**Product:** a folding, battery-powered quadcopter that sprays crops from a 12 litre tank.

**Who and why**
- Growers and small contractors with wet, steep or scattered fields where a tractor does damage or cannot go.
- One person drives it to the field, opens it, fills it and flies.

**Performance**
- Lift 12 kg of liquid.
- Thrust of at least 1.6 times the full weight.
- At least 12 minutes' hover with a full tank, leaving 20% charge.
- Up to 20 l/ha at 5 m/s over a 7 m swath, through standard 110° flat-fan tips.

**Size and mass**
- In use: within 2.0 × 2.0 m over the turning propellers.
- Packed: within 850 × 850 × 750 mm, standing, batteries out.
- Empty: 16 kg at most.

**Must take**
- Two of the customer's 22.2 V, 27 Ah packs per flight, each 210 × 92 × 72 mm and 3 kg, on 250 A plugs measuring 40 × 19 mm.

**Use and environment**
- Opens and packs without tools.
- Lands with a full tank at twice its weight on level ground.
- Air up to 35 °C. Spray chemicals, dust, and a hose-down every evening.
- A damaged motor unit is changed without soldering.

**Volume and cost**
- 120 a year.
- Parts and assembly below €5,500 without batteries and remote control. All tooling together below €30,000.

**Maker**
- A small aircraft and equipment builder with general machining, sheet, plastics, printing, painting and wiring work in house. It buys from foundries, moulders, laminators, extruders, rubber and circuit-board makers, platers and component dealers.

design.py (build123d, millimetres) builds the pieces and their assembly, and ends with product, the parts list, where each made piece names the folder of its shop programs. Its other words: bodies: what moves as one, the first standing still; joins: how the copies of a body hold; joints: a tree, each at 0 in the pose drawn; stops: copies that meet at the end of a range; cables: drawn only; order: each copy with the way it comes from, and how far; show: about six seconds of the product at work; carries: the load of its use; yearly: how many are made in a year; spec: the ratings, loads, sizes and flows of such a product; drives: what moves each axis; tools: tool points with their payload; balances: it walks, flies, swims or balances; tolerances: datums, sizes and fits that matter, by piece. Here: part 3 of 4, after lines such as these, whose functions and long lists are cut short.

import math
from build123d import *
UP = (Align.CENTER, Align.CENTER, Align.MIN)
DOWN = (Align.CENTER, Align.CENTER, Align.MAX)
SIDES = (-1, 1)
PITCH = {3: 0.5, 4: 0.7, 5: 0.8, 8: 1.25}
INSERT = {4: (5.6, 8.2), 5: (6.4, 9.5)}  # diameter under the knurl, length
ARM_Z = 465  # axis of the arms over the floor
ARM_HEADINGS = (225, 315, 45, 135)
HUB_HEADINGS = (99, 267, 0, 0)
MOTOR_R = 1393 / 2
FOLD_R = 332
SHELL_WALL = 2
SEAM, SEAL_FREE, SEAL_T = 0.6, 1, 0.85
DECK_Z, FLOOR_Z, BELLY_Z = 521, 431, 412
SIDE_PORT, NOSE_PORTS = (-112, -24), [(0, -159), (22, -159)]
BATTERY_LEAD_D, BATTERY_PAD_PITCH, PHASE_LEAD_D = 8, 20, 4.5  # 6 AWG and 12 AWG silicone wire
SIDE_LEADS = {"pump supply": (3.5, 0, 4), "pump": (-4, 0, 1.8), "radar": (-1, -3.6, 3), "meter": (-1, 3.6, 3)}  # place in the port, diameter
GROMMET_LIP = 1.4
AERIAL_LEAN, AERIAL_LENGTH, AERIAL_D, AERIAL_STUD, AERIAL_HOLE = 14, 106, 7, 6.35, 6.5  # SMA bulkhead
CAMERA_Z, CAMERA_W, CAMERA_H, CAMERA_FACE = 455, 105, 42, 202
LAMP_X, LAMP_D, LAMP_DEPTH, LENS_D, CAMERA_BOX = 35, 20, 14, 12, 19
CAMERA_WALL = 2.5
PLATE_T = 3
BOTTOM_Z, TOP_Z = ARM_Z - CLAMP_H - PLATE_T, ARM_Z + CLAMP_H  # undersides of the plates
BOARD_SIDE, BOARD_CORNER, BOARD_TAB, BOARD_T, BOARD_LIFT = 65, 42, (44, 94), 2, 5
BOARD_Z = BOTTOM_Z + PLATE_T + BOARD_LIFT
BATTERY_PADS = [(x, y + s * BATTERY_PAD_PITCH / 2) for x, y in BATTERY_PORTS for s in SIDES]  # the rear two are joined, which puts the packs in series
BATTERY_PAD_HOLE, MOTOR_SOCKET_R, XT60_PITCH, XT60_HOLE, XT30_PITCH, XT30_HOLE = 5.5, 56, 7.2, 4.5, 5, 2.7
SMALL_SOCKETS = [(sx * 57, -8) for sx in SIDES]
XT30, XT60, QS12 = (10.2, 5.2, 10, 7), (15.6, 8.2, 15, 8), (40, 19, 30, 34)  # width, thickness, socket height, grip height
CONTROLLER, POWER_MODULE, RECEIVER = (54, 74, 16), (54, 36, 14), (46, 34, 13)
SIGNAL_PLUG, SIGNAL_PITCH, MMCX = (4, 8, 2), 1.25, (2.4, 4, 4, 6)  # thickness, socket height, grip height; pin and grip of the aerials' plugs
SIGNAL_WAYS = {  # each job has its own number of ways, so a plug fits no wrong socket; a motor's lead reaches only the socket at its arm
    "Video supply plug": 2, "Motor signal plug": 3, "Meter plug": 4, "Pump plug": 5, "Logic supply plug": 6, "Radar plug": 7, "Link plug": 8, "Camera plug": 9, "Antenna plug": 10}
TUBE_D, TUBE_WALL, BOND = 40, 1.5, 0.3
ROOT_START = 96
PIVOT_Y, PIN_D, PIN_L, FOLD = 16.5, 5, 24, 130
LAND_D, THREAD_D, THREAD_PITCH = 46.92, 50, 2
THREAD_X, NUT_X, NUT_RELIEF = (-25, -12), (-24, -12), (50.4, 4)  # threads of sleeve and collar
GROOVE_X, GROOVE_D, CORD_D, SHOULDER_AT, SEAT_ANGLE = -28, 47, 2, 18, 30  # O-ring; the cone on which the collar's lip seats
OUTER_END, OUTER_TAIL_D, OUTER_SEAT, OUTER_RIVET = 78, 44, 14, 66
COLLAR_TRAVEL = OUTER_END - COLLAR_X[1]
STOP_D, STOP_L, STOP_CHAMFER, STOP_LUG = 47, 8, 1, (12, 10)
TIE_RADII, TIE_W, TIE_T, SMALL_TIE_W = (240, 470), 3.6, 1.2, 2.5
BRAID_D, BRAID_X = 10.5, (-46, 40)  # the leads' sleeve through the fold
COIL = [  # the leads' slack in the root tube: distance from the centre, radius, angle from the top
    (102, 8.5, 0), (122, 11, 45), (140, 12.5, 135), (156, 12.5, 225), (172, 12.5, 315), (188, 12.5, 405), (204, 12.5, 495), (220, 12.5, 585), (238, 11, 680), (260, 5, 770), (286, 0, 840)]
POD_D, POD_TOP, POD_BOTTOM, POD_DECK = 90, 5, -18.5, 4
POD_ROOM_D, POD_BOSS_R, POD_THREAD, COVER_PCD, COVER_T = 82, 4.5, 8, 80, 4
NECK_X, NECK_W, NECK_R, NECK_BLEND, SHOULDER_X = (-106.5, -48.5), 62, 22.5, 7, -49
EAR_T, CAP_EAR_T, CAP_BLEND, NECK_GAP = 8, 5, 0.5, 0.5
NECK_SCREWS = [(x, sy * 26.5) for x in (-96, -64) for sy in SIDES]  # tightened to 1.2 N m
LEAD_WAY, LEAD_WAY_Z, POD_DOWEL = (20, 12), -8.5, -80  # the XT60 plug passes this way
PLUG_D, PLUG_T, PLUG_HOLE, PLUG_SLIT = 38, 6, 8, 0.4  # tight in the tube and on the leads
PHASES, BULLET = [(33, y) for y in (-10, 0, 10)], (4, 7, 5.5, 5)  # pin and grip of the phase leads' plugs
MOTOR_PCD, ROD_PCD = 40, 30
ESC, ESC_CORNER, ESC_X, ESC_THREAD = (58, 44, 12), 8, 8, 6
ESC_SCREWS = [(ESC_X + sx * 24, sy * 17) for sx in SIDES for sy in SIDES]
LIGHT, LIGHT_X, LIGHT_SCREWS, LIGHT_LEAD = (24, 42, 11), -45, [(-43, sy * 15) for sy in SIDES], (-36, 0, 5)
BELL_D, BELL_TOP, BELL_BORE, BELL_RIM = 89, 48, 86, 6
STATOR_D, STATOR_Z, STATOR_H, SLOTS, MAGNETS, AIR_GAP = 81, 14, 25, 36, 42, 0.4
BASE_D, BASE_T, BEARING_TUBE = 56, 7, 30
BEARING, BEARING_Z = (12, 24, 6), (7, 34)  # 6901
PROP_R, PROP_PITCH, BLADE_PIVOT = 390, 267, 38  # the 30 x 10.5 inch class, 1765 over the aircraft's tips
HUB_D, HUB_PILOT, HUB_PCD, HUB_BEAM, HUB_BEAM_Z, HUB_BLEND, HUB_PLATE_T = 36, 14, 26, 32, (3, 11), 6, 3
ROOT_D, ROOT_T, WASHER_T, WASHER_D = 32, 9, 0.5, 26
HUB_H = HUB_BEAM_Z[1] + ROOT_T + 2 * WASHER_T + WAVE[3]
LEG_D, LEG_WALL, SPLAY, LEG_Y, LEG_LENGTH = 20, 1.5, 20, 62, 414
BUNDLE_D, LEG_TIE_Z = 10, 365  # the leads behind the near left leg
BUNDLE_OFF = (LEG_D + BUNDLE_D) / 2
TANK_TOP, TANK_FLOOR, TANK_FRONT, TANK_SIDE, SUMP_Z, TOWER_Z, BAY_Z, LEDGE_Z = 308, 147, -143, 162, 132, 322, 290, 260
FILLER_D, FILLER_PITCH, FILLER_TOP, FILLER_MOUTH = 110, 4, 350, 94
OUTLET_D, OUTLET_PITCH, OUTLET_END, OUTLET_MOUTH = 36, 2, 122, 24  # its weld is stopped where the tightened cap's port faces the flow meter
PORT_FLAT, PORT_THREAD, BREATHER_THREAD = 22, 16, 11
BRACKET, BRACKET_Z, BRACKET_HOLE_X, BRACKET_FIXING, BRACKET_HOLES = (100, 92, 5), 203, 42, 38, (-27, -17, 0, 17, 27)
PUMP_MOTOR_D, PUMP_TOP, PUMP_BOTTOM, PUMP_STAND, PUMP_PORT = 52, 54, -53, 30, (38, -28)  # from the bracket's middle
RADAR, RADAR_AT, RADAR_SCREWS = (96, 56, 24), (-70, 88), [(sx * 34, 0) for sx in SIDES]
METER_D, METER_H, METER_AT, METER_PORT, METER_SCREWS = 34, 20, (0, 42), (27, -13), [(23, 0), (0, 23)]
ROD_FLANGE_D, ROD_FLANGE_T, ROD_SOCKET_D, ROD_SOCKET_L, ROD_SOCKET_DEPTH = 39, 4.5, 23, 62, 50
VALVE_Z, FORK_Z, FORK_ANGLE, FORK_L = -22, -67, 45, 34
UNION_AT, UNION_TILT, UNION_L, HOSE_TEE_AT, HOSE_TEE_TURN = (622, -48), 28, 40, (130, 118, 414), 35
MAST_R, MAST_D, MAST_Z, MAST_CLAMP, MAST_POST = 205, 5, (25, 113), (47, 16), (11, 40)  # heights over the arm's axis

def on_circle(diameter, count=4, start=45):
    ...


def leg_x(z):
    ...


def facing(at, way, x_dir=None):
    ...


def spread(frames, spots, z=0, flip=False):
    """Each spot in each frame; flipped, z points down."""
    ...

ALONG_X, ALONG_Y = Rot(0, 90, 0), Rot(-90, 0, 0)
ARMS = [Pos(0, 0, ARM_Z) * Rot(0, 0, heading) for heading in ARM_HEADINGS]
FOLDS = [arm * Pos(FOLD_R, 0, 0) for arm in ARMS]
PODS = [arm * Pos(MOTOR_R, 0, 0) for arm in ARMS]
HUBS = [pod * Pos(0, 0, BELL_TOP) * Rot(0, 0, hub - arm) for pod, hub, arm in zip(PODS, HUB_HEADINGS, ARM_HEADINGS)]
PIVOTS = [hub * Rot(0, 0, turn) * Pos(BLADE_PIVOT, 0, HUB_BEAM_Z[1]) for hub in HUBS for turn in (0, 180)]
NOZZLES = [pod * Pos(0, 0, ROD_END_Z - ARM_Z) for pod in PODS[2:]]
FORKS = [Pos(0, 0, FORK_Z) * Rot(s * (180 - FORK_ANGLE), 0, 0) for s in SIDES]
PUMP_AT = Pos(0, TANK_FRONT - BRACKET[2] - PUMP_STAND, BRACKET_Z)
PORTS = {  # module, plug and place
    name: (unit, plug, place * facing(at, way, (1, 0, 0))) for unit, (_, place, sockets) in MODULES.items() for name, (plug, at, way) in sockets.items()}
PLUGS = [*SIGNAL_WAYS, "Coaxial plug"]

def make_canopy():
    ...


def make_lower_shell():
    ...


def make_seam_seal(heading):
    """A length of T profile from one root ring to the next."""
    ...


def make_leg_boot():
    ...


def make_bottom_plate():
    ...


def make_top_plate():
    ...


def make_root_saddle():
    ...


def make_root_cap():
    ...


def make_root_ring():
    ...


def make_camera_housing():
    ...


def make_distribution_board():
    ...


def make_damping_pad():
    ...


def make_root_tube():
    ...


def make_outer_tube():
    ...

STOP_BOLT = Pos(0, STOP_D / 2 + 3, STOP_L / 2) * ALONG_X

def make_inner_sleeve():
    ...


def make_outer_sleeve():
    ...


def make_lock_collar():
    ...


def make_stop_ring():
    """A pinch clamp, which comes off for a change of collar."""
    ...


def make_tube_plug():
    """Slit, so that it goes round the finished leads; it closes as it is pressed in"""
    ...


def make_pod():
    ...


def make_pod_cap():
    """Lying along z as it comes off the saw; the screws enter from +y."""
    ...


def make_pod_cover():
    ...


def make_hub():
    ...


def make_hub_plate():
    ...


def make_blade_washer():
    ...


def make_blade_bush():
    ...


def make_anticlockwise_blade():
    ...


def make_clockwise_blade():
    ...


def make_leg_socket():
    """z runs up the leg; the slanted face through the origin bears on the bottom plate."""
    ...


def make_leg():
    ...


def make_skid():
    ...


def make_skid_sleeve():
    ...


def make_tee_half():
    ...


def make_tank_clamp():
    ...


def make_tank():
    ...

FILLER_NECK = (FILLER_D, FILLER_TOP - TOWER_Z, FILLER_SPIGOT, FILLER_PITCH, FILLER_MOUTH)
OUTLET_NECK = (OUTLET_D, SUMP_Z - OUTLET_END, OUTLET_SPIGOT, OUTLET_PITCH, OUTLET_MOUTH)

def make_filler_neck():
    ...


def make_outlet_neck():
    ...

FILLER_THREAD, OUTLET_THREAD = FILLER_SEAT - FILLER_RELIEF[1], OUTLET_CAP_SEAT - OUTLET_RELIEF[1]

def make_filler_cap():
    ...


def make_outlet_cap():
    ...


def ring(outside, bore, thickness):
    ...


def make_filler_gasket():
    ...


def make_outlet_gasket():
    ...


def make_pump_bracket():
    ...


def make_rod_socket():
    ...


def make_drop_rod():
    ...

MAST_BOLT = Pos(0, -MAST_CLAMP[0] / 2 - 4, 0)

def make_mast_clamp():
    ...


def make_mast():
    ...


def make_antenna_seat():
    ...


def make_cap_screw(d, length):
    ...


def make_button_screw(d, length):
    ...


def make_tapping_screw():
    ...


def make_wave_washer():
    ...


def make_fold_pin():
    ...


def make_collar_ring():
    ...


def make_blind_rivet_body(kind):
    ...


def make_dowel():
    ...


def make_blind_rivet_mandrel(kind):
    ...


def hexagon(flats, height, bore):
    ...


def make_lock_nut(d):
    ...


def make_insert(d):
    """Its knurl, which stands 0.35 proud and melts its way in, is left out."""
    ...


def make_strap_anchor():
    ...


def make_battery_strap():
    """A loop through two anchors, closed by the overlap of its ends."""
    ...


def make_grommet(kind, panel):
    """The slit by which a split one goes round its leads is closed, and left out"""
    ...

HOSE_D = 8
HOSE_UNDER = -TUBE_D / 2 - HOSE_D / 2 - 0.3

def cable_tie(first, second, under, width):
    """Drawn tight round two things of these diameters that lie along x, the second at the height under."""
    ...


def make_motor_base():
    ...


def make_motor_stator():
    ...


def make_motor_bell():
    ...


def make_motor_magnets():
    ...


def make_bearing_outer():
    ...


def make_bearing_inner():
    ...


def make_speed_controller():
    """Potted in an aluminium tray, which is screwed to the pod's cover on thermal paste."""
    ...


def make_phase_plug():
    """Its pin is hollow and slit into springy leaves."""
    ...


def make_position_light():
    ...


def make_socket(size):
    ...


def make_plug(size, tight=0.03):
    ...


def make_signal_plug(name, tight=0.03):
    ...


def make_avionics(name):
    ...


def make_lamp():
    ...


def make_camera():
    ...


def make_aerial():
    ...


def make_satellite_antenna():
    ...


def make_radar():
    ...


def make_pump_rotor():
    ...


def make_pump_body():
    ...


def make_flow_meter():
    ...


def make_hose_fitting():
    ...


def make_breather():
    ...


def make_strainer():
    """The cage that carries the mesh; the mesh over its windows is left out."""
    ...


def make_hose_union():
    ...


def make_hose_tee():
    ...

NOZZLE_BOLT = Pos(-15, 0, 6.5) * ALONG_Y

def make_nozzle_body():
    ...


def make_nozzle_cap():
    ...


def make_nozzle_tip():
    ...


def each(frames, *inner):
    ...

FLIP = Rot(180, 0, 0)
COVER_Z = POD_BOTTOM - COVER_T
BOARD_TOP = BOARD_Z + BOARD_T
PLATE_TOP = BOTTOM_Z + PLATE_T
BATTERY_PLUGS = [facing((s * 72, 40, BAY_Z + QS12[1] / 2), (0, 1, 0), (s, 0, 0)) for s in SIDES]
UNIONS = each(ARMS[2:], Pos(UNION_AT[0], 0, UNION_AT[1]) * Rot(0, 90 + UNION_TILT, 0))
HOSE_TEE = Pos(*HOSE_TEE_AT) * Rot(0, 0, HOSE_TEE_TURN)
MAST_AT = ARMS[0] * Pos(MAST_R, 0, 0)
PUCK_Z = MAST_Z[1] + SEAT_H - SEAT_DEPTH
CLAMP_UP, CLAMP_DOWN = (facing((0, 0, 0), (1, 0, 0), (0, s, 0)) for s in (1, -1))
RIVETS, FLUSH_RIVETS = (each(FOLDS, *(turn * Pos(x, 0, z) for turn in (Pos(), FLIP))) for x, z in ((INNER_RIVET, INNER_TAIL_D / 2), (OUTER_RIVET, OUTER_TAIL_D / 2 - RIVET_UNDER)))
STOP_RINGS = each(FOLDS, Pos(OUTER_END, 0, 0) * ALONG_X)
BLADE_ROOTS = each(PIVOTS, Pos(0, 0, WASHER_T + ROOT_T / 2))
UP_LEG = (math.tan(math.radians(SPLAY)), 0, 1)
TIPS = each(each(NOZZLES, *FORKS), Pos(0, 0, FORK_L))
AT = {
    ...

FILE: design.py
    "Outer sleeve": FOLDS,
    "Fold pin": each(FOLDS, Pos(0, PIVOT_Y, 0)),
    "Lock collar": FOLDS,
    "Stop ring": STOP_RINGS,
    "Stop screw": each(STOP_RINGS, STOP_BOLT * FLIP * Pos(0, 0, STOP_LUG[1] / 2)),
    "Stop nut": each(STOP_RINGS, STOP_BOLT * Pos(0, 0, STOP_LUG[1] / 2)),
    "Outer tube": each(FOLDS, Pos(OUTER_SEAT, 0, 0) * ALONG_X),
    "Flush rivet": FLUSH_RIVETS,
    "Flush mandrel": FLUSH_RIVETS,
    "Tube plug": each(ARMS, Pos(ROOT_START + PLUG_T, 0, 0) * Rot(0, -90, 0), Pos(MOTOR_R + NECK_X[1] - PLUG_T, 0, 0) * ALONG_X),
    "Pod": PODS,
    "Pod dowel": spread(PODS, [(POD_DOWEL, 0)], -NECK_R),
    "Phase grommet": spread(PODS, PHASES, POD_TOP),
    "Pod cap": each(PODS, Pos(NECK_X[0], 0, 0) * CLAMP_UP),
    "Neck screw": spread(PODS, NECK_SCREWS, NECK_GAP + CAP_EAR_T),
    "Pod cover": each(PODS, Pos(0, 0, COVER_Z)),
    "Cover screw": spread(PODS, on_circle(COVER_PCD), COVER_Z, True),
    "Speed controller": each(PODS, Pos(ESC_X, 0, POD_BOTTOM)),
    "Controller screw": spread(PODS, ESC_SCREWS, COVER_Z, True),
    "Phase plug": spread(PODS, PHASES, POD_BOTTOM + ESC[2]),
    "Position light": spread(PODS, [(LIGHT_X, 0)], COVER_Z, True),
    "Light screw": spread(PODS, LIGHT_SCREWS, COVER_Z - LIGHT[2] + 5.5, True),
    "Motor base": PODS,
    "Motor stator": PODS,
    "Motor bearing outer": each(PODS, *(Pos(0, 0, z) for z in BEARING_Z)),
    "Motor bearing inner": each(PODS, *(Pos(0, 0, z) for z in BEARING_Z)),
    "Motor bell": each(HUBS, Pos(0, 0, -BELL_TOP)),
    "Motor magnets": each(HUBS, Pos(0, 0, -BELL_TOP)),
    "Motor screw": spread(PODS, on_circle(MOTOR_PCD), POD_TOP - POD_DECK, True),
    "Hub": HUBS,
    "Hub plate": each(HUBS, Pos(0, 0, HUB_H)),
    "Hub screw": spread(HUBS, on_circle(HUB_PCD), HUB_H + HUB_PLATE_T),
    "Blade washer": each(PIVOTS, Pos(), Pos(0, 0, WASHER_T + ROOT_T)),
    "Anticlockwise blade": BLADE_ROOTS[0:2] + BLADE_ROOTS[4:6],
    "Clockwise blade": BLADE_ROOTS[2:4] + BLADE_ROOTS[6:8],
    "Blade bush": BLADE_ROOTS,
    "Wave washer": each(PIVOTS, Pos(0, 0, ROOT_T + 2 * WASHER_T)),
    "Blade screw": spread(HUBS, [(s * BLADE_PIVOT, 0) for s in SIDES], HUB_H + HUB_PLATE_T),
    "Rod socket": spread(PODS[2:], [(0, 0)], COVER_Z, True),
    "Rod screw": spread(PODS[2:], on_circle(ROD_PCD), COVER_Z - ROD_FLANGE_T, True),
    "Drop rod": NOZZLES,
    "Nozzle body": NOZZLES,
    "Nozzle screw": each(NOZZLES, NOZZLE_BOLT * Pos(0, 0, 4)),
    "Nozzle nut": each(NOZZLES, NOZZLE_BOLT * FLIP * Pos(0, 0, 4)),
    "Nozzle tip": TIPS,
    "Nozzle cap": TIPS,
    "Hose union": UNIONS,
    "Hose tee": [HOSE_TEE],
    "Cable tie": each(ARMS[2:], *(Pos(r, 0, 0) for r in TIE_RADII)),
    "Leg tie": [facing((-leg_x(LEG_TIE_Z), -LEG_Y, LEG_TIE_Z), (0, -1, 0), UP_LEG)],
    "Battery lead tie": [facing((x, y, PLATE_TOP + GROMMET_LIP + SMALL_TIE_W / 2), (0, 1, 0), (0, 0, -1)) for x, y in BATTERY_PADS[1::2]],
    "Mast clamp": [MAST_AT],
    "Mast screw": [MAST_AT * MAST_BOLT * Pos(0, 0, 5)],
    "Mast nut": [MAST_AT * MAST_BOLT * FLIP * Pos(0, 0, 5)],
    "Mast": [MAST_AT * Pos(0, 0, MAST_Z[0])],
    "Antenna seat": [MAST_AT * Pos(0, 0, PUCK_Z) * FLIP],
    "Satellite antenna": [MAST_AT * Pos(0, 0, PUCK_Z)],
}
SPACER_H, STANDOFF_H = BOTTOM_Z - FLOOR_Z - SHELL_WALL, DECK_Z - SHELL_WALL - TOP_Z - PLATE_T


def make_board_standoff():
    with BuildPart() as standoff:
        add(hexagon(5.5, BOARD_LIFT, 3))
        Cylinder(2, 0.8, align=UP)
        Cylinder(1.5, 6, align=DOWN)
    return standoff.part


def placed(name, piece):
    return [place * piece for place in AT[name]]


if __name__ == "__main__":
    assembly = Compound(children=[
        *placed("Tank", make_tank()),  # Tank
        *placed("Small insert", make_insert(4)),  # Small insert
        *placed("Large insert", make_insert(5)),  # Large insert
        *placed("Strap anchor", make_strap_anchor()),  # Strap anchor
        *placed("Anchor screw", make_button_screw(4, 10)),  # Anchor screw
        *placed("Battery strap", make_battery_strap()),  # Battery strap
        *placed("Filler neck", make_filler_neck()),  # Filler neck
        *placed("Filler gasket", make_filler_gasket()),  # Filler gasket
        *placed("Filler cap", make_filler_cap()),  # Filler cap
        *placed("Breather", make_breather()),  # Breather
        *placed("Breather nut", hexagon(13, 4, 8)),  # Breather nut
        *placed("Outlet neck", make_outlet_neck()),  # Outlet neck
        *placed("Outlet gasket", make_outlet_gasket()),  # Outlet gasket
        *placed("Outlet cap", make_outlet_cap()),  # Outlet cap
        *placed("Strainer", make_strainer()),  # Strainer
        *placed("Port seal", ring(12, 8, SEAL_FREE)),  # Port seal
        *placed("Hose fitting", make_hose_fitting()),  # Hose fitting
        *placed("Pump bracket", make_pump_bracket()),  # Pump bracket
        *placed("Bracket screw", make_button_screw(4, 12)),  # Bracket screw
        *placed("Pump body", make_pump_body()),  # Pump body
        *placed("Pump rotor", make_pump_rotor()),  # Pump rotor
        *placed("Pump screw", make_cap_screw(4, 8)),  # Pump screw
        *placed("Height radar", make_radar()),  # Height radar
        *placed("Radar screw", make_cap_screw(4, 12)),  # Radar screw
        *placed("Flow meter", make_flow_meter()),  # Flow meter
        *placed("Meter screw", make_button_screw(4, 10)),  # Meter screw
        *placed("Tank clamp", make_tank_clamp()),  # Tank clamp
        *placed("Tank screw", make_cap_screw(5, 20)),  # Tank screw
        *placed("Pinch screw", make_cap_screw(4, 20)),  # Pinch screw
        *placed("Pinch nut", make_lock_nut(4)),  # Pinch nut
        *placed("Leg", make_leg()),  # Leg
        *placed("Leg socket", make_leg_socket()),  # Leg socket
        *placed("Socket screw", make_cap_screw(4, 30)),  # Socket screw
        *placed("Socket nut", make_lock_nut(4)),  # Socket nut
        *placed("Skid", make_skid()),  # Skid
        *placed("Tee half", make_tee_half()),  # Tee half
        *placed("Tee bolt", make_button_screw(4, 35)),  # Tee bolt
        *placed("Tee bolt nut", make_lock_nut(4)),  # Tee bolt nut
        *placed("Tee screw", make_cap_screw(3, 14)),  # Tee screw
        *placed("Tee nut", make_lock_nut(3)),  # Tee nut
        *placed("Skid sleeve", make_skid_sleeve()),  # Skid sleeve
        *placed("Bottom plate", make_bottom_plate()),  # Bottom plate
        *placed("Foot screw", make_cap_screw(4, 10)),  # Foot screw
        *placed("Root saddle", make_root_saddle()),  # Root saddle
        *placed("Saddle screw", make_button_screw(4, 12)),  # Saddle screw
        *placed("Root dowel", make_dowel()),  # Root dowel
        *placed("Root cap", make_root_cap()),  # Root cap
        *placed("Top plate", make_top_plate()),  # Top plate
        *placed("Clamp screw", make_cap_screw(4, 30)),  # Clamp screw
        *placed("Roof screw", make_button_screw(4, 10)),  # Roof screw
        *placed("Lower shell", make_lower_shell()),  # Lower shell
        *placed("Shell spacer", ring(8, 3.2, SPACER_H)),  # Shell spacer
        *placed("Shell seal", ring(7, 3.1, SEAL_FREE)),  # Shell seal
        *placed("Shell screw", make_button_screw(3, 10)),  # Shell screw
        *placed("Battery grommet", make_grommet("battery", SHELL_WALL)),  # Battery grommet
        *placed("Side grommet", make_grommet("side", SHELL_WALL)),  # Side grommet
        *placed("Nose grommet", make_grommet("nose", SHELL_WALL)),  # Nose grommet
        *placed("Leg boot", make_leg_boot()),  # Leg boot

        *placed("Nose seal", make_seam_seal(-90)),  # Nose seal
        *placed("Tail seal", make_seam_seal(90)),  # Tail seal
        *placed("Flank seal", make_seam_seal(0)),  # Flank seal
        *placed("Battery plate grommet", make_grommet("battery", PLATE_T)),  # Battery plate grommet
        *placed("Side plate grommet", make_grommet("side", PLATE_T)),  # Side plate grommet
        *placed("Camera housing", make_camera_housing()),  # Camera housing
        *placed("Lamp", make_lamp()),  # Lamp
        *placed("Camera", make_camera()),  # Camera
        *placed("Nose screw", make_tapping_screw()),  # Nose screw
        *placed("Board standoff", make_board_standoff()),  # Board standoff
        *placed("Distribution board", make_distribution_board()),  # Distribution board
        *placed("Board screw", make_button_screw(3, 5)),  # Board screw
        *placed("Motor socket", make_socket(XT60)),  # Motor socket
        *placed("Motor plug", make_plug(XT60)),  # Motor plug
        *placed("Side socket", make_socket(XT30)),  # Side socket
        *placed("Side plug", make_plug(XT30)),  # Side plug
        *placed("Battery plug", make_plug(QS12)),  # Battery plug
        *placed("Damping pad", make_damping_pad()),  # Damping pad
        *placed("Flight controller", make_avionics("Flight controller")),  # Flight controller
        *placed("Power module", make_avionics("Power module")),  # Power module
        *placed("Receiver", make_avionics("Receiver")),  # Receiver
        *placed("Video supply plug", make_signal_plug("Video supply plug")),  # Video supply plug
        *placed("Motor signal plug", make_signal_plug("Motor signal plug")),  # Motor signal plug
        *placed("Meter plug", make_signal_plug("Meter plug")),  # Meter plug
        *placed("Pump plug", make_signal_plug("Pump plug")),  # Pump plug
        *placed("Logic supply plug", make_signal_plug("Logic supply plug")),  # Logic supply plug
        *placed("Radar plug", make_signal_plug("Radar plug")),  # Radar plug
        *placed("Link plug", make_signal_plug("Link plug")),  # Link plug
        *placed("Camera plug", make_signal_plug("Camera plug")),  # Camera plug
        *placed("Antenna plug", make_signal_plug("Antenna plug")),  # Antenna plug
        *placed("Coaxial plug", make_signal_plug("Coaxial plug")),  # Coaxial plug
        *placed("Canopy standoff", hexagon(5.5, STANDOFF_H, 3)),  # Canopy standoff
        *placed("Standoff screw", make_button_screw(3, 8)),  # Standoff screw
        *placed("Canopy", make_canopy()),  # Canopy
        *placed("Canopy seal", ring(7, 3.1, SEAL_FREE)),  # Canopy seal
        *placed("Aerial seal", ring(10, AERIAL_HOLE, SEAL_FREE)),  # Aerial seal
        *placed("Canopy screw", make_button_screw(3, 10)),  # Canopy screw
        *placed("Aerial", make_aerial()),  # Aerial
        *placed("Aerial nut", hexagon(8, 2, AERIAL_STUD)),  # Aerial nut
        *placed("Root tube", make_root_tube()),  # Root tube
        *placed("Root ring", make_root_ring()),  # Root ring
        *placed("Inner sleeve", make_inner_sleeve()),  # Inner sleeve
        *placed("Sleeve rivet", make_blind_rivet_body("dome")),  # Sleeve rivet
        *placed("Rivet mandrel", make_blind_rivet_mandrel("dome")),  # Rivet mandrel
        *placed("Collar ring", make_collar_ring()),  # Collar ring
        *placed("Outer sleeve", make_outer_sleeve()),  # Outer sleeve
        *placed("Fold pin", make_fold_pin()),  # Fold pin
        *placed("Lock collar", make_lock_collar()),  # Lock collar
        *placed("Stop ring", make_stop_ring()),  # Stop ring
        *placed("Stop screw", make_cap_screw(3, 16)),  # Stop screw
        *placed("Stop nut", make_lock_nut(3)),  # Stop nut
        *placed("Outer tube", make_outer_tube()),  # Outer tube
        *placed("Flush rivet", make_blind_rivet_body("flush")),  # Flush rivet
        *placed("Flush mandrel", make_blind_rivet_mandrel("flush")),  # Flush mandrel
        *placed("Tube plug", make_tube_plug()),  # Tube plug
        *placed("Pod", make_pod()),  # Pod
        *placed("Pod dowel", make_dowel()),  # Pod dowel
        *placed("Phase grommet", make_grommet("phase", POD_DECK)),  # Phase grommet
        *placed("Pod cap", make_pod_cap()),  # Pod cap
        *placed("Neck screw", make_cap_screw(4, 14)),  # Neck screw
        *placed("Pod cover", make_pod_cover()),  # Pod cover
        *placed("Cover screw", make_cap_screw(3, 10)),  # Cover screw
        *placed("Speed controller", make_speed_controller()),  # Speed controller
        *placed("Controller screw", make_button_screw(3, 8)),  # Controller screw
        *placed("Phase plug", make_phase_plug()),  # Phase plug
        *placed("Position light", make_position_light()),  # Position light
        *placed("Light screw", make_cap_screw(3, 16)),  # Light screw
        *placed("Motor base", make_motor_base()),  # Motor base
        *placed("Motor stator", make_motor_stator()),  # Motor stator
        *placed("Motor bearing outer", make_bearing_outer()),  # Motor bearing outer
        *placed("Motor bearing inner", make_bearing_inner()),  # Motor bearing inner
        *placed("Motor bell", make_motor_bell()),  # Motor bell
        *placed("Motor magnets", make_motor_magnets()),  # Motor magnets
        *placed("Motor screw", make_cap_screw(4, 10)),  # Motor screw
        *placed("Hub", make_hub()),  # Hub
        *placed("Hub plate", make_hub_plate()),  # Hub plate
        *placed("Hub screw", make_button_screw(4, 30)),  # Hub screw
        *placed("Blade washer", make_blade_washer()),  # Blade washer
        *placed("Anticlockwise blade", make_anticlockwise_blade()),  # Anticlockwise blade
        *placed("Clockwise blade", make_clockwise_blade()),  # Clockwise blade
        *placed("Blade bush", make_blade_bush()),  # Blade bush
        *placed("Wave washer", make_wave_washer()),  # Wave washer
        *placed("Blade screw", make_button_screw(5, 10)),  # Blade screw
        *placed("Rod socket", make_rod_socket()),  # Rod socket
        *placed("Rod screw", make_cap_screw(3, 8)),  # Rod screw
        *placed("Drop rod", make_drop_rod()),  # Drop rod
        *placed("Nozzle body", make_nozzle_body()),  # Nozzle body
        *placed("Nozzle screw", make_cap_screw(3, 14)),  # Nozzle screw
        *placed("Nozzle nut", make_lock_nut(3)),  # Nozzle nut
        *placed("Nozzle tip", make_nozzle_tip()),  # Nozzle tip
        *placed("Nozzle cap", make_nozzle_cap()),  # Nozzle cap
        *placed("Hose union", make_hose_union()),  # Hose union
        *placed("Hose tee", make_hose_tee()),  # Hose tee
        *placed("Cable tie", cable_tie(TUBE_D, HOSE_D + 0.6, HOSE_UNDER, TIE_W)),  # Cable tie
        *placed("Leg tie", cable_tie(LEG_D, BUNDLE_D, -BUNDLE_OFF, TIE_W)),  # Leg tie
        *placed("Battery lead tie", cable_tie(BATTERY_LEAD_D, BATTERY_LEAD_D, -BATTERY_PAD_PITCH, SMALL_TIE_W)),  # Battery lead tie
        *placed("Mast clamp", make_mast_clamp()),  # Mast clamp
        *placed("Mast screw", make_cap_screw(3, 16)),  # Mast screw
        *placed("Mast nut", make_lock_nut(3)),  # Mast nut
        *placed("Mast", make_mast()),  # Mast
        *placed("Antenna seat", make_antenna_seat()),  # Antenna seat
        *placed("Satellite antenna", make_satellite_antenna()),  # Satellite antenna
    ])


# ======== The product
def copies(name, share=None, of=4):
    """The names of a piece's copies, or of those that belong to one of so many like units."""
    names = [f"{name}-{k + 1}" for k in range(len(AT[name]))]
    return names if share is None else names[share * len(names) // of:(share + 1) * len(names) // of]


def place_of(copy):
    name, _, number = copy.rpartition("-")
    return AT[name][int(number) - 1]


def spot(frame, point=(0, 0, 0)):
    return [round(v, 3) for v in (frame * Pos(*point)).position]


def way_in(frame, way):
    return [round(v, 5) for v in ((frame * Pos(*way)).position - frame.position).normalized()]


def put(names, way=(0, 0, 1), travel=40):
    """A step for each copy, which comes from that way in its own frame."""
    return [{"put": [n], "from": way_in(place_of(n), way), "travel": travel} for n in (copies(names) if isinstance(names, str) else names)]


def group(name, steps, way=(0, 0, 1), travel=80):
    return [{"group": name, "steps": steps}, {"put": ["@" + name], "from": list(way), "travel": travel}]


def pairs(first, second, how):
    a, b = (copies(n) if isinstance(n, str) else n for n in (first, second))
    return [[copy, b[k * len(b) // len(a)], how] for k, copy in enumerate(a)]


def thread(male, d, start, end, pitch=None):
    return {"male": male, "d": d, "pitch": pitch or PITCH[d], "from": list(start), "to": list(end)}


def made(name, material, finish, **more):
    return {name: {"folder": name.lower().replace(" ", "_"), "material": material, "finish": finish, **more}}


def bought(name, sold_as, material, finish, grams, **more):
    return {name: {"bought": sold_as, "material": material, "finish": finish, "grams": grams, **more}}


ALLOY, ANODISED, NYLON, BLACK, PURPLE = "aluminium 6061-T6", "black anodised", "PA6-GF30", "black plastic", "#4b35a8 paint"
MOTOR = "brushless outrunner motor 8125, 100 KV, 44.4 V, 58 A, 3.75 N m steady, 15 kg thrust"
PUMP = "brushless motor 48 V 60 W with diaphragm pump head and controller, 5 l/min, 3.5 bar, IP67, 8 mm push-in ports"
RIVET = "blind rivet 3.2 x 8, dome, aluminium, grip 3.5 to 5"
FLUSH_RIVET = "blind rivet 3.2 x 6, countersunk, aluminium, grip 1.5 to 3.5"
BLADE_PAIR = "folding propeller blades 30 x 10.5, carbon-filled nylon with moulded-in bushes for 12 mm posts, in balanced pairs of either hand"
SCREW_SEAL = "EPDM sealing washer 3.1 x 7 x 1"
SEAM_PROFILE = "closed-cell EPDM sponge T profile 4 x 8, self-adhesive, cut to {} mm"
STANDARD = {
    "Bracket screw": "ISO7380 M4x12", "Pump screw": "ISO4762 M4x8", "Radar screw": "ISO4762 M4x12", "Meter screw": "ISO7380 M4x10", "Tank screw": "ISO4762 M5x20",
    "Pinch screw": "ISO4762 M4x20", "Socket screw": "ISO4762 M4x30", "Tee bolt": "ISO7380 M4x35", "Tee screw": "ISO4762 M3x14", "Foot screw": "ISO4762 M4x10",
    "Saddle screw": "ISO7380 M4x12", "Clamp screw": "ISO4762 M4x30", "Roof screw": "ISO7380 M4x10", "Shell screw": "ISO7380 M3x10", "Board screw": "ISO7380 M3x5", "Standoff screw": "ISO7380 M3x8",
    "Canopy screw": "ISO7380 M3x10", "Blade screw": "ISO7380 M5x10", "Neck screw": "ISO4762 M4x14", "Cover screw": "ISO4762 M3x10", "Light screw": "ISO4762 M3x16",
    "Motor screw": "ISO4762 M4x10", "Hub screw": "ISO7380 M4x30", "Rod screw": "ISO4762 M3x8", "Mast screw": "ISO4762 M3x16", "Pinch nut": "ISO10511 M4",
    "Socket nut": "ISO10511 M4", "Tee bolt nut": "ISO10511 M4", "Tee nut": "ISO10511 M3", "Mast nut": "ISO10511 M3", "Nose screw": "TAPPING 2.9x9.5",
    "Breather nut": "ISO4035 M8", "Nozzle screw": "ISO4762 M3x14", "Nozzle nut": "ISO10511 M3", "Anchor screw": "ISO7380 M4x10", "Stop screw": "ISO4762 M3x16", "Stop nut": "ISO10511 M3",
    "Controller screw": "ISO7380 M3x8", "Root dowel": "ISO2338 4x8", "Pod dowel": "ISO2338 4x8",
}
SELF_LOCKED = ("Pinch screw", "Socket screw", "Tee bolt", "Tee screw", "Mast screw", "Stop screw", "Nozzle screw", "Nose screw")  # by a nylon-insert nut, or by the plastic that it forms
NYLON_PATCHED = ("Radar screw", "Light screw", "Shell screw", "Canopy screw")  # they pass through PC or ABS, so they go in dry, with no adhesive
PATCHES = {name: ", with nylon patch to DIN 267-28" if name in NYLON_PATCHED else ", with thread-locking patch" for name in STANDARD if name.endswith("screw") and name not in SELF_LOCKED}
PIECES = {
    **{name: {"bought": size + " stainless" + PATCHES.get(name, ""), "material": "stainless steel 304"} for name, size in STANDARD.items()},
    **made("Tank", "HDPE", "white plastic"),
    **made("Filler neck", "HDPE", "white plastic", threads=[thread(True, FILLER_D, (0, 0, FILLER_NECK[1]), (0, 0, 0), FILLER_PITCH)]),
    **made("Outlet neck", "HDPE", "white plastic", threads=[thread(True, OUTLET_D, (0, 0, OUTLET_NECK[1]), (0, 0, 0), OUTLET_PITCH)]),
    **made("Filler cap", "PP", "white plastic", threads=[thread(False, FILLER_D, (0, 0, 0), (0, 0, FILLER_THREAD), FILLER_PITCH)]),
    **made("Outlet cap", "PP", "white plastic", threads=[thread(False, OUTLET_D, (0, 0, 0), (0, 0, OUTLET_THREAD), OUTLET_PITCH)]),
    **made("Filler gasket", "foam", "black foam"),
    **made("Outlet gasket", "rubber EPDM", "black rubber"),
    **made("Pump bracket", ALLOY, ANODISED),
    **made("Tank clamp", "PA12", BLACK),
    **made("Leg", ALLOY, ANODISED),
    **made("Leg socket", ALLOY, ANODISED),
    **made("Skid", ALLOY, ANODISED),
    **made("Tee half", NYLON, BLACK),
    **made("Skid sleeve", "foam", "black foam"),
    **made("Bottom plate", ALLOY, ANODISED),
    **made("Top plate", ALLOY, ANODISED),
    **made("Root saddle", ALLOY, ANODISED),
    **made("Root cap", ALLOY, ANODISED),
    **made("Lower shell", "ABS", PURPLE),
    **made("Canopy", "ABS", PURPLE),
    **made("Camera housing", "PA12", BLACK),
    **made("Distribution board", "FR4", "black"),
    **made("Damping pad", "foam", "grey foam"),
    **made("Leg boot", "foam", "black foam"),
    **made("Root tube", ALLOY, ANODISED),
    **made("Root ring", "rubber EPDM", "black rubber"),
    **made("Inner sleeve", ALLOY, ANODISED, threads=[thread(True, THREAD_D, (THREAD_X[1], 0, 0), (THREAD_X[0], 0, 0), THREAD_PITCH)]),
    **made("Outer sleeve", ALLOY, ANODISED),
    **made("Lock collar", ALLOY, ANODISED, threads=[thread(False, THREAD_D, (NUT_X[0], 0, 0), (NUT_X[1], 0, 0), THREAD_PITCH)]),
    **made("Stop ring", "PA12", BLACK),
    **made("Outer tube", ALLOY, ANODISED),
    **made("Tube plug", "rubber EPDM", "black rubber"),
    **made("Pod", ALLOY, ANODISED),
    **made("Pod cap", "aluminium 6063-T6", ANODISED),
    **made("Pod cover", ALLOY, ANODISED),
    **made("Hub", ALLOY, ANODISED),
    **made("Hub plate", ALLOY, ANODISED),
    **made("Blade washer", "acetal (POM)", BLACK),
    **made("Rod socket", ALLOY, ANODISED),
    **made("Drop rod", ALLOY, ANODISED),
    **made("Mast clamp", "PA12", BLACK),
    **made("Mast", "aluminium 7075-T6", ANODISED),
    **made("Antenna seat", ALLOY, ANODISED),
    **bought("Motor base", MOTOR, "aluminium 7075", ANODISED, 60, threads=[thread(False, 4, (x, y, POD_TOP), (x, y, POD_TOP + BASE_T)) for x, y in on_circle(MOTOR_PCD)]),
    **bought("Motor stator", MOTOR, "copper on silicon steel", "copper", 460),
    **bought("Motor bearing outer", MOTOR, "bearing steel", "steel", 7),
    **bought("Motor bearing inner", MOTOR, "bearing steel", "steel", 4),
    **bought("Motor bell", MOTOR, "aluminium and steel", ANODISED, 205, threads=[thread(False, 4, (x, y, BELL_TOP), (x, y, BELL_TOP - 7)) for x, y in on_circle(HUB_PCD)]),
    **bought("Motor magnets", MOTOR, "neodymium", "nickel", 90),
    **bought("Anticlockwise blade", BLADE_PAIR, "PA6-CF30", BLACK, 76),
    **bought("Clockwise blade", BLADE_PAIR, "PA6-CF30", BLACK, 76),
    **bought("Blade bush", BLADE_PAIR, "stainless steel 304", "stainless steel", 4.4),
    **bought("Speed controller", "potted brushless speed controller, 12S, 80 A, sensorless, with 4 mm phase sockets and 12 V lamp outlet", "aluminium and resin", BLACK, 75,
             threads=[thread(False, 3, (x - ESC_X, y, 0), (x - ESC_X, y, ESC_THREAD)) for x, y in ESC_SCREWS]),
    **bought("Phase plug", "4 mm bullet plug 70 A, with slit spring pin, sleeved", "brass", "gold", 1),
    **bought("Position light", "LED position light 12 V 1 W, sealed", "PC", "clear", 12),
    **bought("Pump body", PUMP, "aluminium and nylon", BLACK, 303),
    **bought("Pump rotor", PUMP, "steel", "steel", 85),
    **bought("Height radar", "24 GHz terrain radar 5 V 1.5 W, IP67, two M4 slots", "PC", BLACK, 110),
    **bought("Flow meter", "turbine flow meter 0.2 to 6 l/min, 5 V, pulse output, 8 mm push-in ports, two M4 slots", "acetal", BLACK, 35),
    **bought("Flight controller", "spraying flight controller, two inertial units, 5 V 3 W", "aluminium", ANODISED, 87),
    **bought("Power module", "power module 12S to 5 V 3 A and 12 V 3 A, with voltage sensing of each 6S pack", "aluminium", ANODISED, 41),
    **bought("Receiver", "2.4 GHz control and video receiver 12 V 3 W, two MMCX aerial sockets, outlet for camera and lamps", "ABS", BLACK, 30),
    **bought("Satellite antenna", "RTK satellite antenna with compass, 5 V 0.5 W", "ASA", "white plastic", 45),
    **bought("Camera", "1 megapixel camera module 12 V 1 W, IP67, with two lamp outlets", "ABS and glass", BLACK, 9),
    **bought("Lamp", "LED spot module 20 mm, 12 V 1 W, IP67", "aluminium", "chrome", 8),
    **bought("Aerial", "2.4 GHz swivel aerial with SMA bulkhead and 350 mm of 50 ohm lead", "TPU and brass", BLACK, 12, threads=[thread(True, AERIAL_STUD, (0, 0, 0), (0, 0, -8), 0.706)]),
    **bought("Aerial nut", "SMA bulkhead nut 1/4-36", "brass", "gold", 0.4, threads=[thread(False, AERIAL_STUD, (0, 0, 0), (0, 0, 2), 0.706)]),
    **bought("Motor socket", "XT60 board socket 60 A", "nylon and brass", "yellow plastic", 4),
    **bought("Motor plug", "XT60 cable plug 60 A", "nylon and brass", "yellow plastic", 4),
    **bought("Side socket", "XT30 board socket 15 A", "nylon and brass", "yellow plastic", 1),
    **bought("Side plug", "XT30 cable plug 15 A", "nylon and brass", "yellow plastic", 1),
    **{name: {"bought": f"keyed and latched crimp plug, {ways} ways, 1.25 mm pitch, 1 A a pin", "material": "nylon and brass", "finish": "white plastic", "grams": 0.2} for name, ways in SIGNAL_WAYS.items()},
    **bought("Coaxial plug", "MMCX plug, 50 ohm, for RG178", "brass", "gold", 0.5),
    **bought("Battery plug", "QS12-S anti-spark battery plug, 250 A continuous, for 6 AWG, sheathed", "nylon and copper", "light grey plastic", 55),
    **bought("Nozzle body", "twin nozzle body with anti-drip valve, for 18 mm rod, 8 mm push-in inlet", "PP-GF30", BLACK, 58,
             threads=[thread(True, 16, spot(fork, (0, 0, FORK_L)), spot(fork, (0, 0, FORK_L - 12)), 2) for fork in FORKS]),
    **bought("Nozzle cap", "winged nozzle cap with gasket", "acetal", "#0f9f6e plastic", 6, threads=[thread(False, 16, (0, 0, -11), (0, 0, 0), 2)]),
    **bought("Nozzle tip", "flat-fan spray tip 110-03", "acetal", "#1d5fb0 plastic", 1),
    **bought("Hose union", "push-in straight union, 8 mm tube, 10 bar", "PBT and acetal", "#1d5fb0 plastic", 7),
    **bought("Hose tee", "push-in tee, 8 mm tube, 10 bar", "PBT", BLACK, 12),
    **bought("Hose fitting", "push-on bulkhead fitting M8 with clamping nut, for 8 x 6 hose", "acetal", "white plastic", 2.5, threads=[thread(True, 8, (0, 0, 0), (0, 0, -PORT_THREAD))]),
    **bought("Breather", "tank breather valve M8", "PP", "white plastic", 1, threads=[thread(True, 8, (0, 0, 0), (0, 0, -BREATHER_THREAD))]),
    **bought("Strainer", "thimble strainer 20 x 30, 100 mesh, with rim", "PP and stainless steel", "white plastic", 2.5),
    **bought("Port seal", "EPDM sealing washer 8 x 12 x 1", "rubber EPDM", "black rubber", 0.1),
    **bought("Fold pin", "slotted spring pin ISO 8752 5 x 24, heavy duty, stainless", "stainless spring steel 301", "stainless steel", 2.2),
    **bought("Sleeve rivet", RIVET, "aluminium AlMg3.5", ANODISED, 0.19, set=True),
    **bought("Rivet mandrel", RIVET, "mild steel", "zinc steel", 0.22),
    **bought("Flush rivet", FLUSH_RIVET, "aluminium AlMg3.5", ANODISED, 0.14, set=True),
    **bought("Flush mandrel", FLUSH_RIVET, "mild steel", "zinc steel", 0.18),
    "Collar ring": {"bought": f"ORING {GROOVE_D}x{CORD_D}", "material": "rubber EPDM"},
    **bought("Wave washer", "wave spring washer 12 x 19 x 0.2, for 12 mm shaft, 30 N", "stainless spring steel 301", "stainless steel", 0.2, flexible=True),
    **bought("Leg tie", "cable tie 3.6 x 140, nylon, 180 N", "pa66", BLACK, 0.7, flexible=True),
    **bought("Battery lead tie", "cable tie 2.5 x 100, nylon, 80 N", "pa66", BLACK, 0.3, flexible=True),
    **bought("Phase grommet", "slim-lipped cable bush 6.5 x 4.5, 4 mm panel", "silicone", "black rubber", 0.2, flexible=True),
    **bought("Cable tie", "cable tie 3.6 x 200, nylon, 180 N", "pa66", BLACK, 1, flexible=True),
    **bought("Battery grommet", "split oval sealing grommet 24 x 48 for two 8 mm leads, 2 mm panel", "rubber EPDM", "black rubber", 5, flexible=True),
    **bought("Side grommet", "split sealing grommet 16 for four leads, 2 mm panel", "rubber EPDM", "black rubber", 1, flexible=True),
    **bought("Nose grommet", "split sealing grommet 16 for a 3 mm lead, 2 mm panel", "rubber EPDM", "black rubber", 1, flexible=True),
    **bought("Battery plate grommet", "split oval sealing grommet 24 x 48 for two 8 mm leads, 3 mm panel", "rubber EPDM", "black rubber", 6, flexible=True),
    **bought("Side plate grommet", "split sealing grommet 16 for four leads, 3 mm panel", "rubber EPDM", "black rubber", 1, flexible=True),
    **bought("Nose seal", SEAM_PROFILE.format(225), "foam", "black foam", 2),
    **bought("Tail seal", SEAM_PROFILE.format(220), "foam", "black foam", 2),
    **bought("Flank seal", SEAM_PROFILE.format(205), "foam", "black foam", 2),
    **bought("Canopy seal", SCREW_SEAL, "rubber EPDM", "black rubber", 0.05),
    **bought("Shell seal", SCREW_SEAL, "rubber EPDM", "black rubber", 0.05),
    **bought("Aerial seal", "EPDM sealing washer 6.5 x 10 x 1", "rubber EPDM", "black rubber", 0.05),
    **bought("Shell spacer", "nylon spacer 3.2 x 8 x 3", "nylon", BLACK, 0.2),
    **bought("Board standoff", "hexagon standoff M3 x 5, male-female, brass", "brass", "brass", 1.2, threads=[thread(True, 3, (0, 0, 0), (0, 0, -6)), thread(False, 3, (0, 0, BOARD_LIFT), (0, 0, 0.8))]),
    **bought("Canopy standoff", "brass pillar M3 x 25, tapped through", "brass", "brass", 4, threads=[thread(False, 3, (0, 0, 0), (0, 0, STANDOFF_H))]),
    **bought("Small insert", "knurled heat-set insert M4 x 8.2, for a hole of 5.6", "stainless steel 304", "stainless steel", 1, threads=[thread(False, 4, (0, 0, 0), (0, 0, -INSERT[4][1]))]),
    **bought("Large insert", "knurled heat-set insert M5 x 9.5, for a hole of 6.4", "stainless steel 304", "stainless steel", 1.3, threads=[thread(False, 5, (0, 0, 0), (0, 0, -INSERT[5][1]))]),
    **bought("Strap anchor", "footman loop for 25 mm webbing, two M4 slots", "stainless steel 304", "stainless steel", 6),
    **bought("Battery strap", "hook-and-loop battery strap 25 x 750, rubber-faced, 300 N", "polyester webbing", "light grey fabric", 18, flexible=True),
}

ON_ARM = ["Outer sleeve", "Fold pin", "Stop ring", "Stop screw", "Stop nut", "Outer tube", "Flush rivet", "Flush mandrel", "Pod", "Pod dowel", "Phase grommet", "Pod cap", "Neck screw", "Pod cover",
          "Cover screw", "Speed controller", "Controller screw", "Phase plug", "Position light", "Light screw", "Motor base", "Motor stator", "Motor bearing outer", "Motor screw"]
ON_REAR_ARM = ["Rod socket", "Rod screw", "Drop rod", "Nozzle body", "Nozzle screw", "Nozzle nut", "Nozzle tip", "Nozzle cap", "Hose union"]
ON_ROTOR = ["Motor bell", "Motor magnets", "Motor bearing inner", "Hub", "Hub plate", "Hub screw", "Blade washer", "Wave washer", "Blade screw"]
MOTOR_PARTS = ["Motor base", "Motor stator", "Motor bearing outer", "Motor bearing inner", "Motor bell", "Motor magnets"]
BLADES = [f"{hand} blade-{n}" for first in (1, 3) for hand in ("Anticlockwise", "Clockwise") for n in (first, first + 1)]
UNSCREWED = {"slide": THREAD_X[1] - NUT_X[0], "turn": 360 * (THREAD_X[1] - NUT_X[0]) / THREAD_PITCH}
BLADE_SWING = (117, 122)  # back and forward, until the blade meets the hub
BODIES, JOINTS, STOPS, DRIVES, STOWED = {"frame": []}, [], [], [], []
for k, n in enumerate((1, 2, 3, 4)):
    BODIES[f"arm {n}"] = [c for name in ON_ARM for c in copies(name, k)] + [f"Tube plug-{2 * n}"]
    if k > 1:
        BODIES[f"arm {n}"] += [c for name in ON_REAR_ARM for c in copies(name, k - 2, 2)] + [f"Cable tie-{2 * k - 2}"]
    BODIES[f"collar {n}"] = copies("Lock collar", k)
    BODIES[f"rotor {n}"] = [c for name in ON_ROTOR for c in copies(name, k)]
    STOWED.append({f"rotor {n}": (ARM_HEADINGS[k] - 90 - HUB_HEADINGS[k] + 180) % 360 - 180, f"blade {n}a": -90, f"blade {n}b": 90, f"lock {n}.slide": COLLAR_TRAVEL})
    JOINTS += [
        {"name": f"fold {n}", "type": "hinge", "on": "frame", "moves": f"arm {n}", "at": spot(FOLDS[k], (0, PIVOT_Y, 0)), "axis": [0, 0, 1], "range": [0, FOLD],
         "after": STOWED[k], "holds_by": [f"Fold pin-{n}", f"Inner sleeve-{n}"]},  # open, the collar locks it
        {"name": f"lock {n}", "type": "turn-slide", "on": f"arm {n}", "moves": f"collar {n}", "at": spot(FOLDS[k]), "axis": way_in(FOLDS[k], (1, 0, 0)), "range": [0, COLLAR_TRAVEL]},
        {"name": f"rotor {n}", "type": "hinge", "on": f"arm {n}", "moves": f"rotor {n}", "at": spot(PODS[k], (0, 0, STATOR_Z)), "axis": [0, 0, 1]}]
    for j, side in enumerate("ab"):
        BODIES[f"blade {n}{side}"] = [BLADES[2 * k + j], f"Blade bush-{2 * k + j + 1}"]
        JOINTS.append({"name": f"blade {n}{side}", "type": "hinge", "on": f"rotor {n}", "moves": f"blade {n}{side}", "at": spot(place_of(BLADES[2 * k + j])), "axis": [0, 0, 1],
                       "range": [-BLADE_SWING[k % 2], BLADE_SWING[1 - k % 2]], "holds_by": [f"Blade washer-{4 * k + 2 * j + 2}", BLADES[2 * k + j]]})
    STOPS += [{"joint": f"fold {n}", "at": at, "between": [f"Outer sleeve-{n}", f"Inner sleeve-{n}"]} for at in (0, FOLD)]
    STOPS += [{"joint": f"lock {n}.slide", "at": at, "between": [f"Lock collar-{n}", f"{other}-{n}"]} for at, other in ((0, "Outer sleeve"), (COLLAR_TRAVEL, "Stop ring"))]
    # A rotor lifts 82 N at 2920 rpm and 3.15 N m, which hovers the full aircraft, and 145 N at 3900 rpm and its peak torque.
    DRIVES.append({"joint": f"rotor {n}", "by": [f"Motor stator-{n}", f"Motor magnets-{n}"], "rated": 3.75, "peak": 5.5, "speed": 4440 * 6, "brake": False})
BODIES["pump rotor"] = ["Pump rotor-1"]
JOINTS.append({"name": "pump", "type": "hinge", "on": "frame", "moves": "pump rotor", "at": spot(PUMP_AT), "axis": [0, 0, 1]})
DRIVES.append({"joint": "pump", "by": ["Pump body-1", "Pump rotor-1"], "rated": 0.15, "peak": 0.3, "speed": 3000 * 6, "brake": False})

JOINS = [
    *pairs("Filler neck", "Tank", "weld"), *pairs("Outlet neck", "Tank", "weld"),
    *pairs("Small insert", "Tank", "press"), *pairs("Large insert", "Tank", "press"), *pairs("Strap anchor", "Battery strap", "tie"),
    *pairs("Tank clamp", "Leg", "clamp"), *pairs("Tee half", "Leg", "clamp"),
    *pairs("Skid sleeve", "Skid", "press"), *pairs("Battery grommet", "Lower shell", "snap"), *pairs("Side grommet", "Lower shell", "snap"), *pairs("Nose grommet", "Lower shell", "snap"),
    *(join for name in ("Leg boot", "Nose seal", "Tail seal", "Flank seal") for join in pairs(name, "Lower shell", "glue")),
    *pairs("Battery plate grommet", "Bottom plate", "snap"), *pairs("Side plate grommet", "Bottom plate", "snap"),
    *pairs("Lamp", "Camera housing", "glue"), *pairs("Camera", "Camera housing", "glue"),
    *pairs("Motor socket", "Distribution board", "solder"), *pairs("Side socket", "Distribution board", "solder"),
    *pairs("Motor plug", "Motor socket", "press"), *pairs("Side plug", "Side socket", "press"), *pairs("Battery plug", "Tank", "rests"),
    *(join for name in PLUGS for join in pairs(name, [f"{unit}-1" for unit, plug, _ in PORTS.values() if plug == name], "press")),
    *pairs("Damping pad", "Distribution board", "glue"), *pairs("Flight controller", "Damping pad", "glue"), *pairs("Power module", "Bottom plate", "glue"), *pairs("Receiver", "Bottom plate", "glue"),
    *pairs("Root saddle", "Root tube", "clamp"), *pairs("Root cap", "Root tube", "clamp"), *pairs("Root ring", "Root tube", "press"), *pairs("Inner sleeve", "Root tube", "glue"), *pairs("Sleeve rivet", "Root tube", "stake"),
    *pairs("Rivet mandrel", "Sleeve rivet", "crimp"), *pairs("Flush rivet", "Outer tube", "stake"), *pairs("Flush mandrel", "Flush rivet", "crimp"),
    *pairs("Root dowel", copies("Root saddle")[::2], "press"), *pairs("Pod dowel", "Pod", "press"),
    *pairs("Fold pin", "Outer sleeve", "press"), *pairs("Outer sleeve", "Outer tube", "glue"), *pairs("Stop ring", "Outer tube", "clamp"),
    *pairs(copies("Tube plug")[::2], "Root tube", "press"), *pairs(copies("Tube plug")[1::2], "Outer tube", "press"),
    *pairs("Phase grommet", "Pod", "snap"), *pairs("Pod", "Outer tube", "clamp"), *pairs("Pod cap", "Outer tube", "clamp"), *pairs("Phase plug", "Speed controller", "press"),
    *pairs("Drop rod", "Rod socket", "glue"), *pairs("Nozzle body", "Drop rod", "clamp"),
    *pairs("Cable tie", ["Root tube-3", "Outer tube-3", "Root tube-4", "Outer tube-4"], "tie"), ["Leg tie-1", "Leg-4", "tie"],
    ["Mast clamp-1", "Root tube-1", "clamp"], *pairs("Mast", "Mast clamp", "glue"), *pairs("Antenna seat", "Mast", "glue"), *pairs("Satellite antenna", "Antenna seat", "glue")]

ABOVE, BELOW, OUT, IN = (0, 0, 1), (0, 0, -1), (1, 0, 0), (-1, 0, 0)


def arm_steps(k):
    own = lambda name: copies(name, k)
    riveted = lambda body, mandrel: [{**step, "put": [*step["put"], pin]} for step, pin in zip(put(own(body)), own(mandrel))]
    cover = [{"put": own("Pod cover")}, *put(own("Speed controller")), *put(own("Controller screw")), *put(own("Phase plug"))]
    pod = [{"put": own("Pod")}, *put(own("Pod dowel")), *put(own("Phase grommet")), {"put": [c for name in MOTOR_PARTS for c in own(name)], "from": ABOVE, "travel": 50}, *put(own("Motor screw")),
           *group(f"cover {k + 1}", cover, BELOW, 40), *put(own("Cover screw")), *put(own("Position light")), *put(own("Light screw"))]
    mast = [*put("Mast clamp", IN, 140), *put("Mast screw"), *put("Mast nut")] if k == 0 else []
    return [{"put": own("Inner sleeve")}, *put(own("Collar ring")), *put(own("Outer sleeve"), OUT), *put(own("Fold pin")), *put(own("Lock collar"), OUT, 120),
            *put(own("Root tube"), BELOW, 60), *riveted("Sleeve rivet", "Rivet mandrel"), *mast, *put(own("Root ring"), BELOW, 100),
            *put(own("Outer tube"), ABOVE, 80), *riveted("Flush rivet", "Flush mandrel"), *put(own("Stop ring"), ABOVE, 260), *put(own("Stop screw")), *put(own("Stop nut")), *put(own("Tube plug")),
            *group(f"pod {k + 1}", pod, BELOW), *put(own("Pod cap"), (0, 1, 0)), *put(own("Neck screw"))]


def propeller_steps(k):
    washers = copies("Blade washer", k)
    blades = [{"put": list(blade), "from": ABOVE, "travel": 40} for blade in zip(BLADES[2 * k:2 * k + 2], copies("Blade bush", k))]
    return [{"put": copies("Hub", k)}, *put(washers[::2]), *blades, *put(washers[1::2]), *put(copies("Wave washer", k)),
            *put(copies("Hub plate", k)), *put(copies("Blade screw", k))]


NOSE_STEPS = [{"put": ["Camera housing-1"]}, *put("Camera", BELOW), *put("Lamp")]
SHELL_STEPS = [{"put": ["Lower shell-1"]}, *put("Battery grommet"), *put("Side grommet"), *put("Nose grommet"), *put("Leg boot"), *group("nose", NOSE_STEPS, (0, -1, 0)), *put("Nose screw")]
FLOOR_STEPS = [{"put": ["Bottom plate-1"]}, *put("Battery plate grommet"), *put("Side plate grommet"), *put("Root saddle", (0, -1, 0)), *put("Saddle screw"), *put("Root dowel"),
               *put("Board standoff"), *put("Shell spacer"), *group("lower shell", SHELL_STEPS, BELOW), *put("Shell seal"), *put("Shell screw"), *put("Nose seal"), *put("Tail seal"), *put("Flank seal")]
ORDER = [
    {"put": ["Tank-1"]}, *put("Small insert"), *put("Large insert"), *put("Filler neck"), *put("Outlet neck"), *put("Filler gasket"),
    *put("Strap anchor"), *put("Anchor screw"), *({"put": [strap], "in_place": "threaded"} for strap in copies("Battery strap")),
    *group("filler", [{"put": ["Filler cap-1"]}, *put(["Port seal-1"]), *put("Breather"), *put("Breather nut")]),
    *put("Outlet gasket"), *put("Strainer", BELOW), *put("Outlet cap"), *put(["Port seal-2"]), *put("Hose fitting"),
    {"put": copies("Battery plug"), "from": ABOVE, "travel": 40},
    *put("Pump bracket"), *put("Bracket screw"), {"put": ["Pump body-1", "Pump rotor-1"], "from": [0, -1, 0], "travel": 40}, *put("Pump screw"),
    *put("Height radar"), *put("Radar screw"), *put("Flow meter", BELOW), *put("Meter screw"), *put("Tank clamp", OUT), *put("Tank screw"),
    *put("Leg", BELOW, 220), *put("Pinch screw"), *put("Pinch nut"), *put("Leg socket"), *put("Socket screw"), *put("Socket nut"),
    *put(copies("Tee half")[1::2]), *put("Skid", OUT), *put(copies("Tee half")[::2]), *put("Tee bolt"), *put("Tee bolt nut"), *put("Tee screw"), *put("Tee nut"), *put("Skid sleeve", ABOVE, 190),
    *group("floor", FLOOR_STEPS), *put("Foot screw"),
    *({"put": [tie], "in_place": "tied"} for tie in copies("Battery lead tie")),
    *group("board", [{"put": ["Distribution board-1"]}, *put("Motor socket"), *put("Side socket"), *put("Damping pad"), *put("Flight controller")]), *put("Board screw"),
    *put("Power module"), *put("Receiver"), *put("Side plug"), *(step for name in PLUGS for step in put(name, ABOVE, 8)),
    *(step for k in range(4) for step in group(f"arm {k + 1}", arm_steps(k))), *put("Root cap", (0, 1, 0)), *put("Clamp screw"),
    *group("roof", [{"put": ["Top plate-1"]}, *put("Canopy standoff"), *put("Standoff screw")]), *put("Roof screw"), *put("Motor plug"),
    *put("Rod socket"), *put("Rod screw"), *put("Drop rod", BELOW, 60), *put("Nozzle body", BELOW), *put("Nozzle screw"), *put("Nozzle nut"), *put("Nozzle tip"), *put("Nozzle cap"),
    *put("Hose union"), *put("Hose tee", BELOW),
    *({"put": [tie], "in_place": "tied"} for tie in copies("Cable tie") + copies("Leg tie")),
    *group("canopy", [{"put": ["Canopy-1"]}, *put("Aerial seal"), *put("Aerial"), *put("Aerial nut")]), *put("Canopy seal"), *put("Canopy screw"),
    *put("Mast"), *put("Antenna seat", BELOW), *put("Satellite antenna"),
    *(step for k in range(4) for step in group(f"propeller {k + 1}", propeller_steps(k))), *put("Hub screw")]


def run(body, frame, *points):
    """Points of a cable's way, each (x, y, z, dx, dy, dz) in the frame."""
    return [[body, spot(frame, p[:3]), way_in(frame, p[3:])] for p in points]


def cable(d, finish, *stretches):
    return {"d": d, "finish": finish, "through": [point for stretch in stretches for point in stretch]}


def fixed(d, finish, *points):
    return cable(d, finish, run("frame", Pos(), *points))


def at_plug(port, way):
    _, plug, place = PORTS[port]
    return *spot(place, (0, 0, (SIGNAL_PLUG if plug in SIGNAL_WAYS else MMCX)[-1])), *way_in(place, way)


def out_of(port):
    return at_plug(port, ABOVE)


def into(port):
    return at_plug(port, BELOW)


def coil(y, lift):
    """A loose helix, a little off the bundle's middle. It gives 65 mm, and the fold takes 43."""
    points = []
    for before, (x, radius, angle), after in zip(COIL, COIL[1:], COIL[2:]):
        along, outward, around = (b - a for a, b in zip(before, after))
        sine, cosine, around = math.sin(math.radians(angle)), math.cos(math.radians(angle)), radius * math.radians(around)
        points.append((x, radius * sine + 1.5 * y, radius * cosine + 1.5 * lift, along, outward * sine + around * cosine, outward * cosine - around * sine))
    return points


RED_LEAD, BLACK_LEAD, GREY_LEAD, HOSE = "#d8202a rubber", "black rubber", "grey rubber", "light grey plastic"
POLES = ((1, RED_LEAD), (-1, BLACK_LEAD))
CABLES = []
AHEAD, BACK = (0, -1, 0), (0, 1, 0)
ESC_FACE = MOTOR_R + ESC_X - ESC[0] / 2
for k, arm in enumerate(ARMS):
    body = f"arm {k + 1}"
    leads = [(4.5, finish, 2.3 * s, 0, -11, run("frame", arm, (MOTOR_SOCKET_R, s * XT60_PITCH / 2, BOARD_TOP + XT60[2] + XT60[3] - ARM_Z, *ABOVE), (71, 3.2 * s, 18, *OUT))) for s, finish in POLES]
    leads.append((2.5, GREY_LEAD, 0, 3.1, -7.8, run("frame", Pos(), out_of(f"motor {k + 1}")) + run("frame", arm, (60, 0, 25, *OUT))))
    for d, finish, y, lift, end, start in leads:
        root = [(ROOT_START + x, y, lift - LEAD_WAY_Z, *OUT) for x in (0, PLUG_T)] + coil(y, lift) + [(FOLD_R + x, y, lift, *OUT) for x in (BRAID_X[0], -12)]
        outer = [(FOLD_R + x, y, lift, *OUT) for x in (12, BRAID_X[1])] + [(MOTOR_R + x, y, lift + LEAD_WAY_Z, *OUT) for x in (POD_DOWEL, -POD_ROOM_D / 2)]
        CABLES.append(cable(d, finish, start, run("frame", arm, *root), run(body, arm, *outer, (ESC_FACE, y, end, *OUT))))
    CABLES.append(cable(BRAID_D, "black fabric", *(run(on, FOLDS[k], *((x, 0, 0, *OUT) for x in xs)) for on, xs in (("frame", (BRAID_X[0], -12)), (body, (12, BRAID_X[1]))))))
    # The phase leads have spare length for opening the cover, which is left out
    CABLES += [cable(PHASE_LEAD_D, BLACK_LEAD, run(body, PODS[k], (x, y, POD_BOTTOM + ESC[2] + BULLET[3], *ABOVE), (x, y, STATOR_Z - 3, *ABOVE))) for x, y in PHASES]
    CABLES.append(cable(1.8, GREY_LEAD, run(body, PODS[k], (LIGHT_LEAD[0], 0, COVER_Z, *ABOVE), (LIGHT_LEAD[0], 0, POD_BOTTOM - 1.5, *ABOVE), (ESC_FACE - MOTOR_R, 8, -13, 1, 0.5, 0))))
for k, ((x, y), (s, finish)) in enumerate(zip(BATTERY_PADS, POLES + POLES[::-1])):
    plug = BATTERY_PLUGS[k // 2].position
    pole = plug.X - s * math.copysign(BATTERY_PAD_PITCH / 2, x)
    CABLES.append(fixed(BATTERY_LEAD_D, finish, (x, y, BOARD_Z, *BELOW), (x, y, BELLY_Z - 3, *BELOW), (0.88 * pole, 104, 337, pole / 250, 0.05, -1), (pole, plug.Y + QS12[3], plug.Z, *AHEAD)))

def up_the_leg(lead):
    """Tied behind the near left leg, and into the shell."""
    dx, dy, _ = SIDE_LEADS[lead]
    return ([(0.75 * dx - leg_x(z), BUNDLE_OFF - LEG_Y + 0.75 * dy, z, *UP_LEG) for z in (LEG_TIE_Z - 8, LEG_TIE_Z + 8)]
            + [(SIDE_PORT[0] + dx, SIDE_PORT[1] + dy, z, *ABOVE) for z in (FLOOR_Z - 4, PLATE_TOP + 3)])


def through_nose(k):
    return [(*NOSE_PORTS[k], z, *ABOVE) for z in (FLOOR_Z - 2, PLATE_TOP + 2)]


def from_pump(z, gap):
    """Round the tank's corner, and between tank and leg."""
    return [(-PUMP_MOTOR_D / 2, PUMP_AT.position.Y, z + gap, *IN), (-110, -168, z + 3 + gap, -1, 0.25, 0.1), (-155, -132, 251 + gap, -0.7, 1, 0.4), (-169, -94, 280 + gap, 0.1, 0.7, 1),
            (-143.5, -64, 322 + gap, 0.4, 0.8, 1)]


PLUG_TOP = BOARD_TOP + XT30[2] + XT30[3]
MODULE_TOP, LAMP_BACK, CAMERA_BACK = PLATE_TOP + POWER_MODULE[2], LAMP_DEPTH - CAMERA_FACE, CAMERA_WALL + 10 - CAMERA_FACE
METER_Z = TANK_FLOOR + METER_PORT[1]
PORT_Y, PORT_Z = PUMP_AT.position.Y, BRACKET_Z + PUMP_PORT[1]
TEE_X, TEE_Y, TEE_Z = HOSE_TEE_AT
CABLES += [
    fixed(4, BLACK_LEAD, *from_pump(239, 0), *up_the_leg("pump supply"), (-84, -17, 480, 1, 0.3, 0), (*SMALL_SOCKETS[0], PLUG_TOP, *BELOW)),  # pump supply, two cores
    fixed(1.8, BLACK_LEAD, *from_pump(239, 4), *up_the_leg("pump"), (-80, -5, 486, 1, 0.3, 0), into("pump")),  # pump signal
    fixed(3, BLACK_LEAD, (RADAR_AT[0] - RADAR[0] / 2, RADAR_AT[1] - 10, 138, *IN), (-136, 50, 168, -0.35, -0.6, 0.7), (-169, -12, 240, -0.3, -0.5, 0.8), (-174, -34, 290, 0.3, -0.25, 1), *up_the_leg("radar"),
          (-80, 6, 476, 1, 0.3, 0), into("radar")),
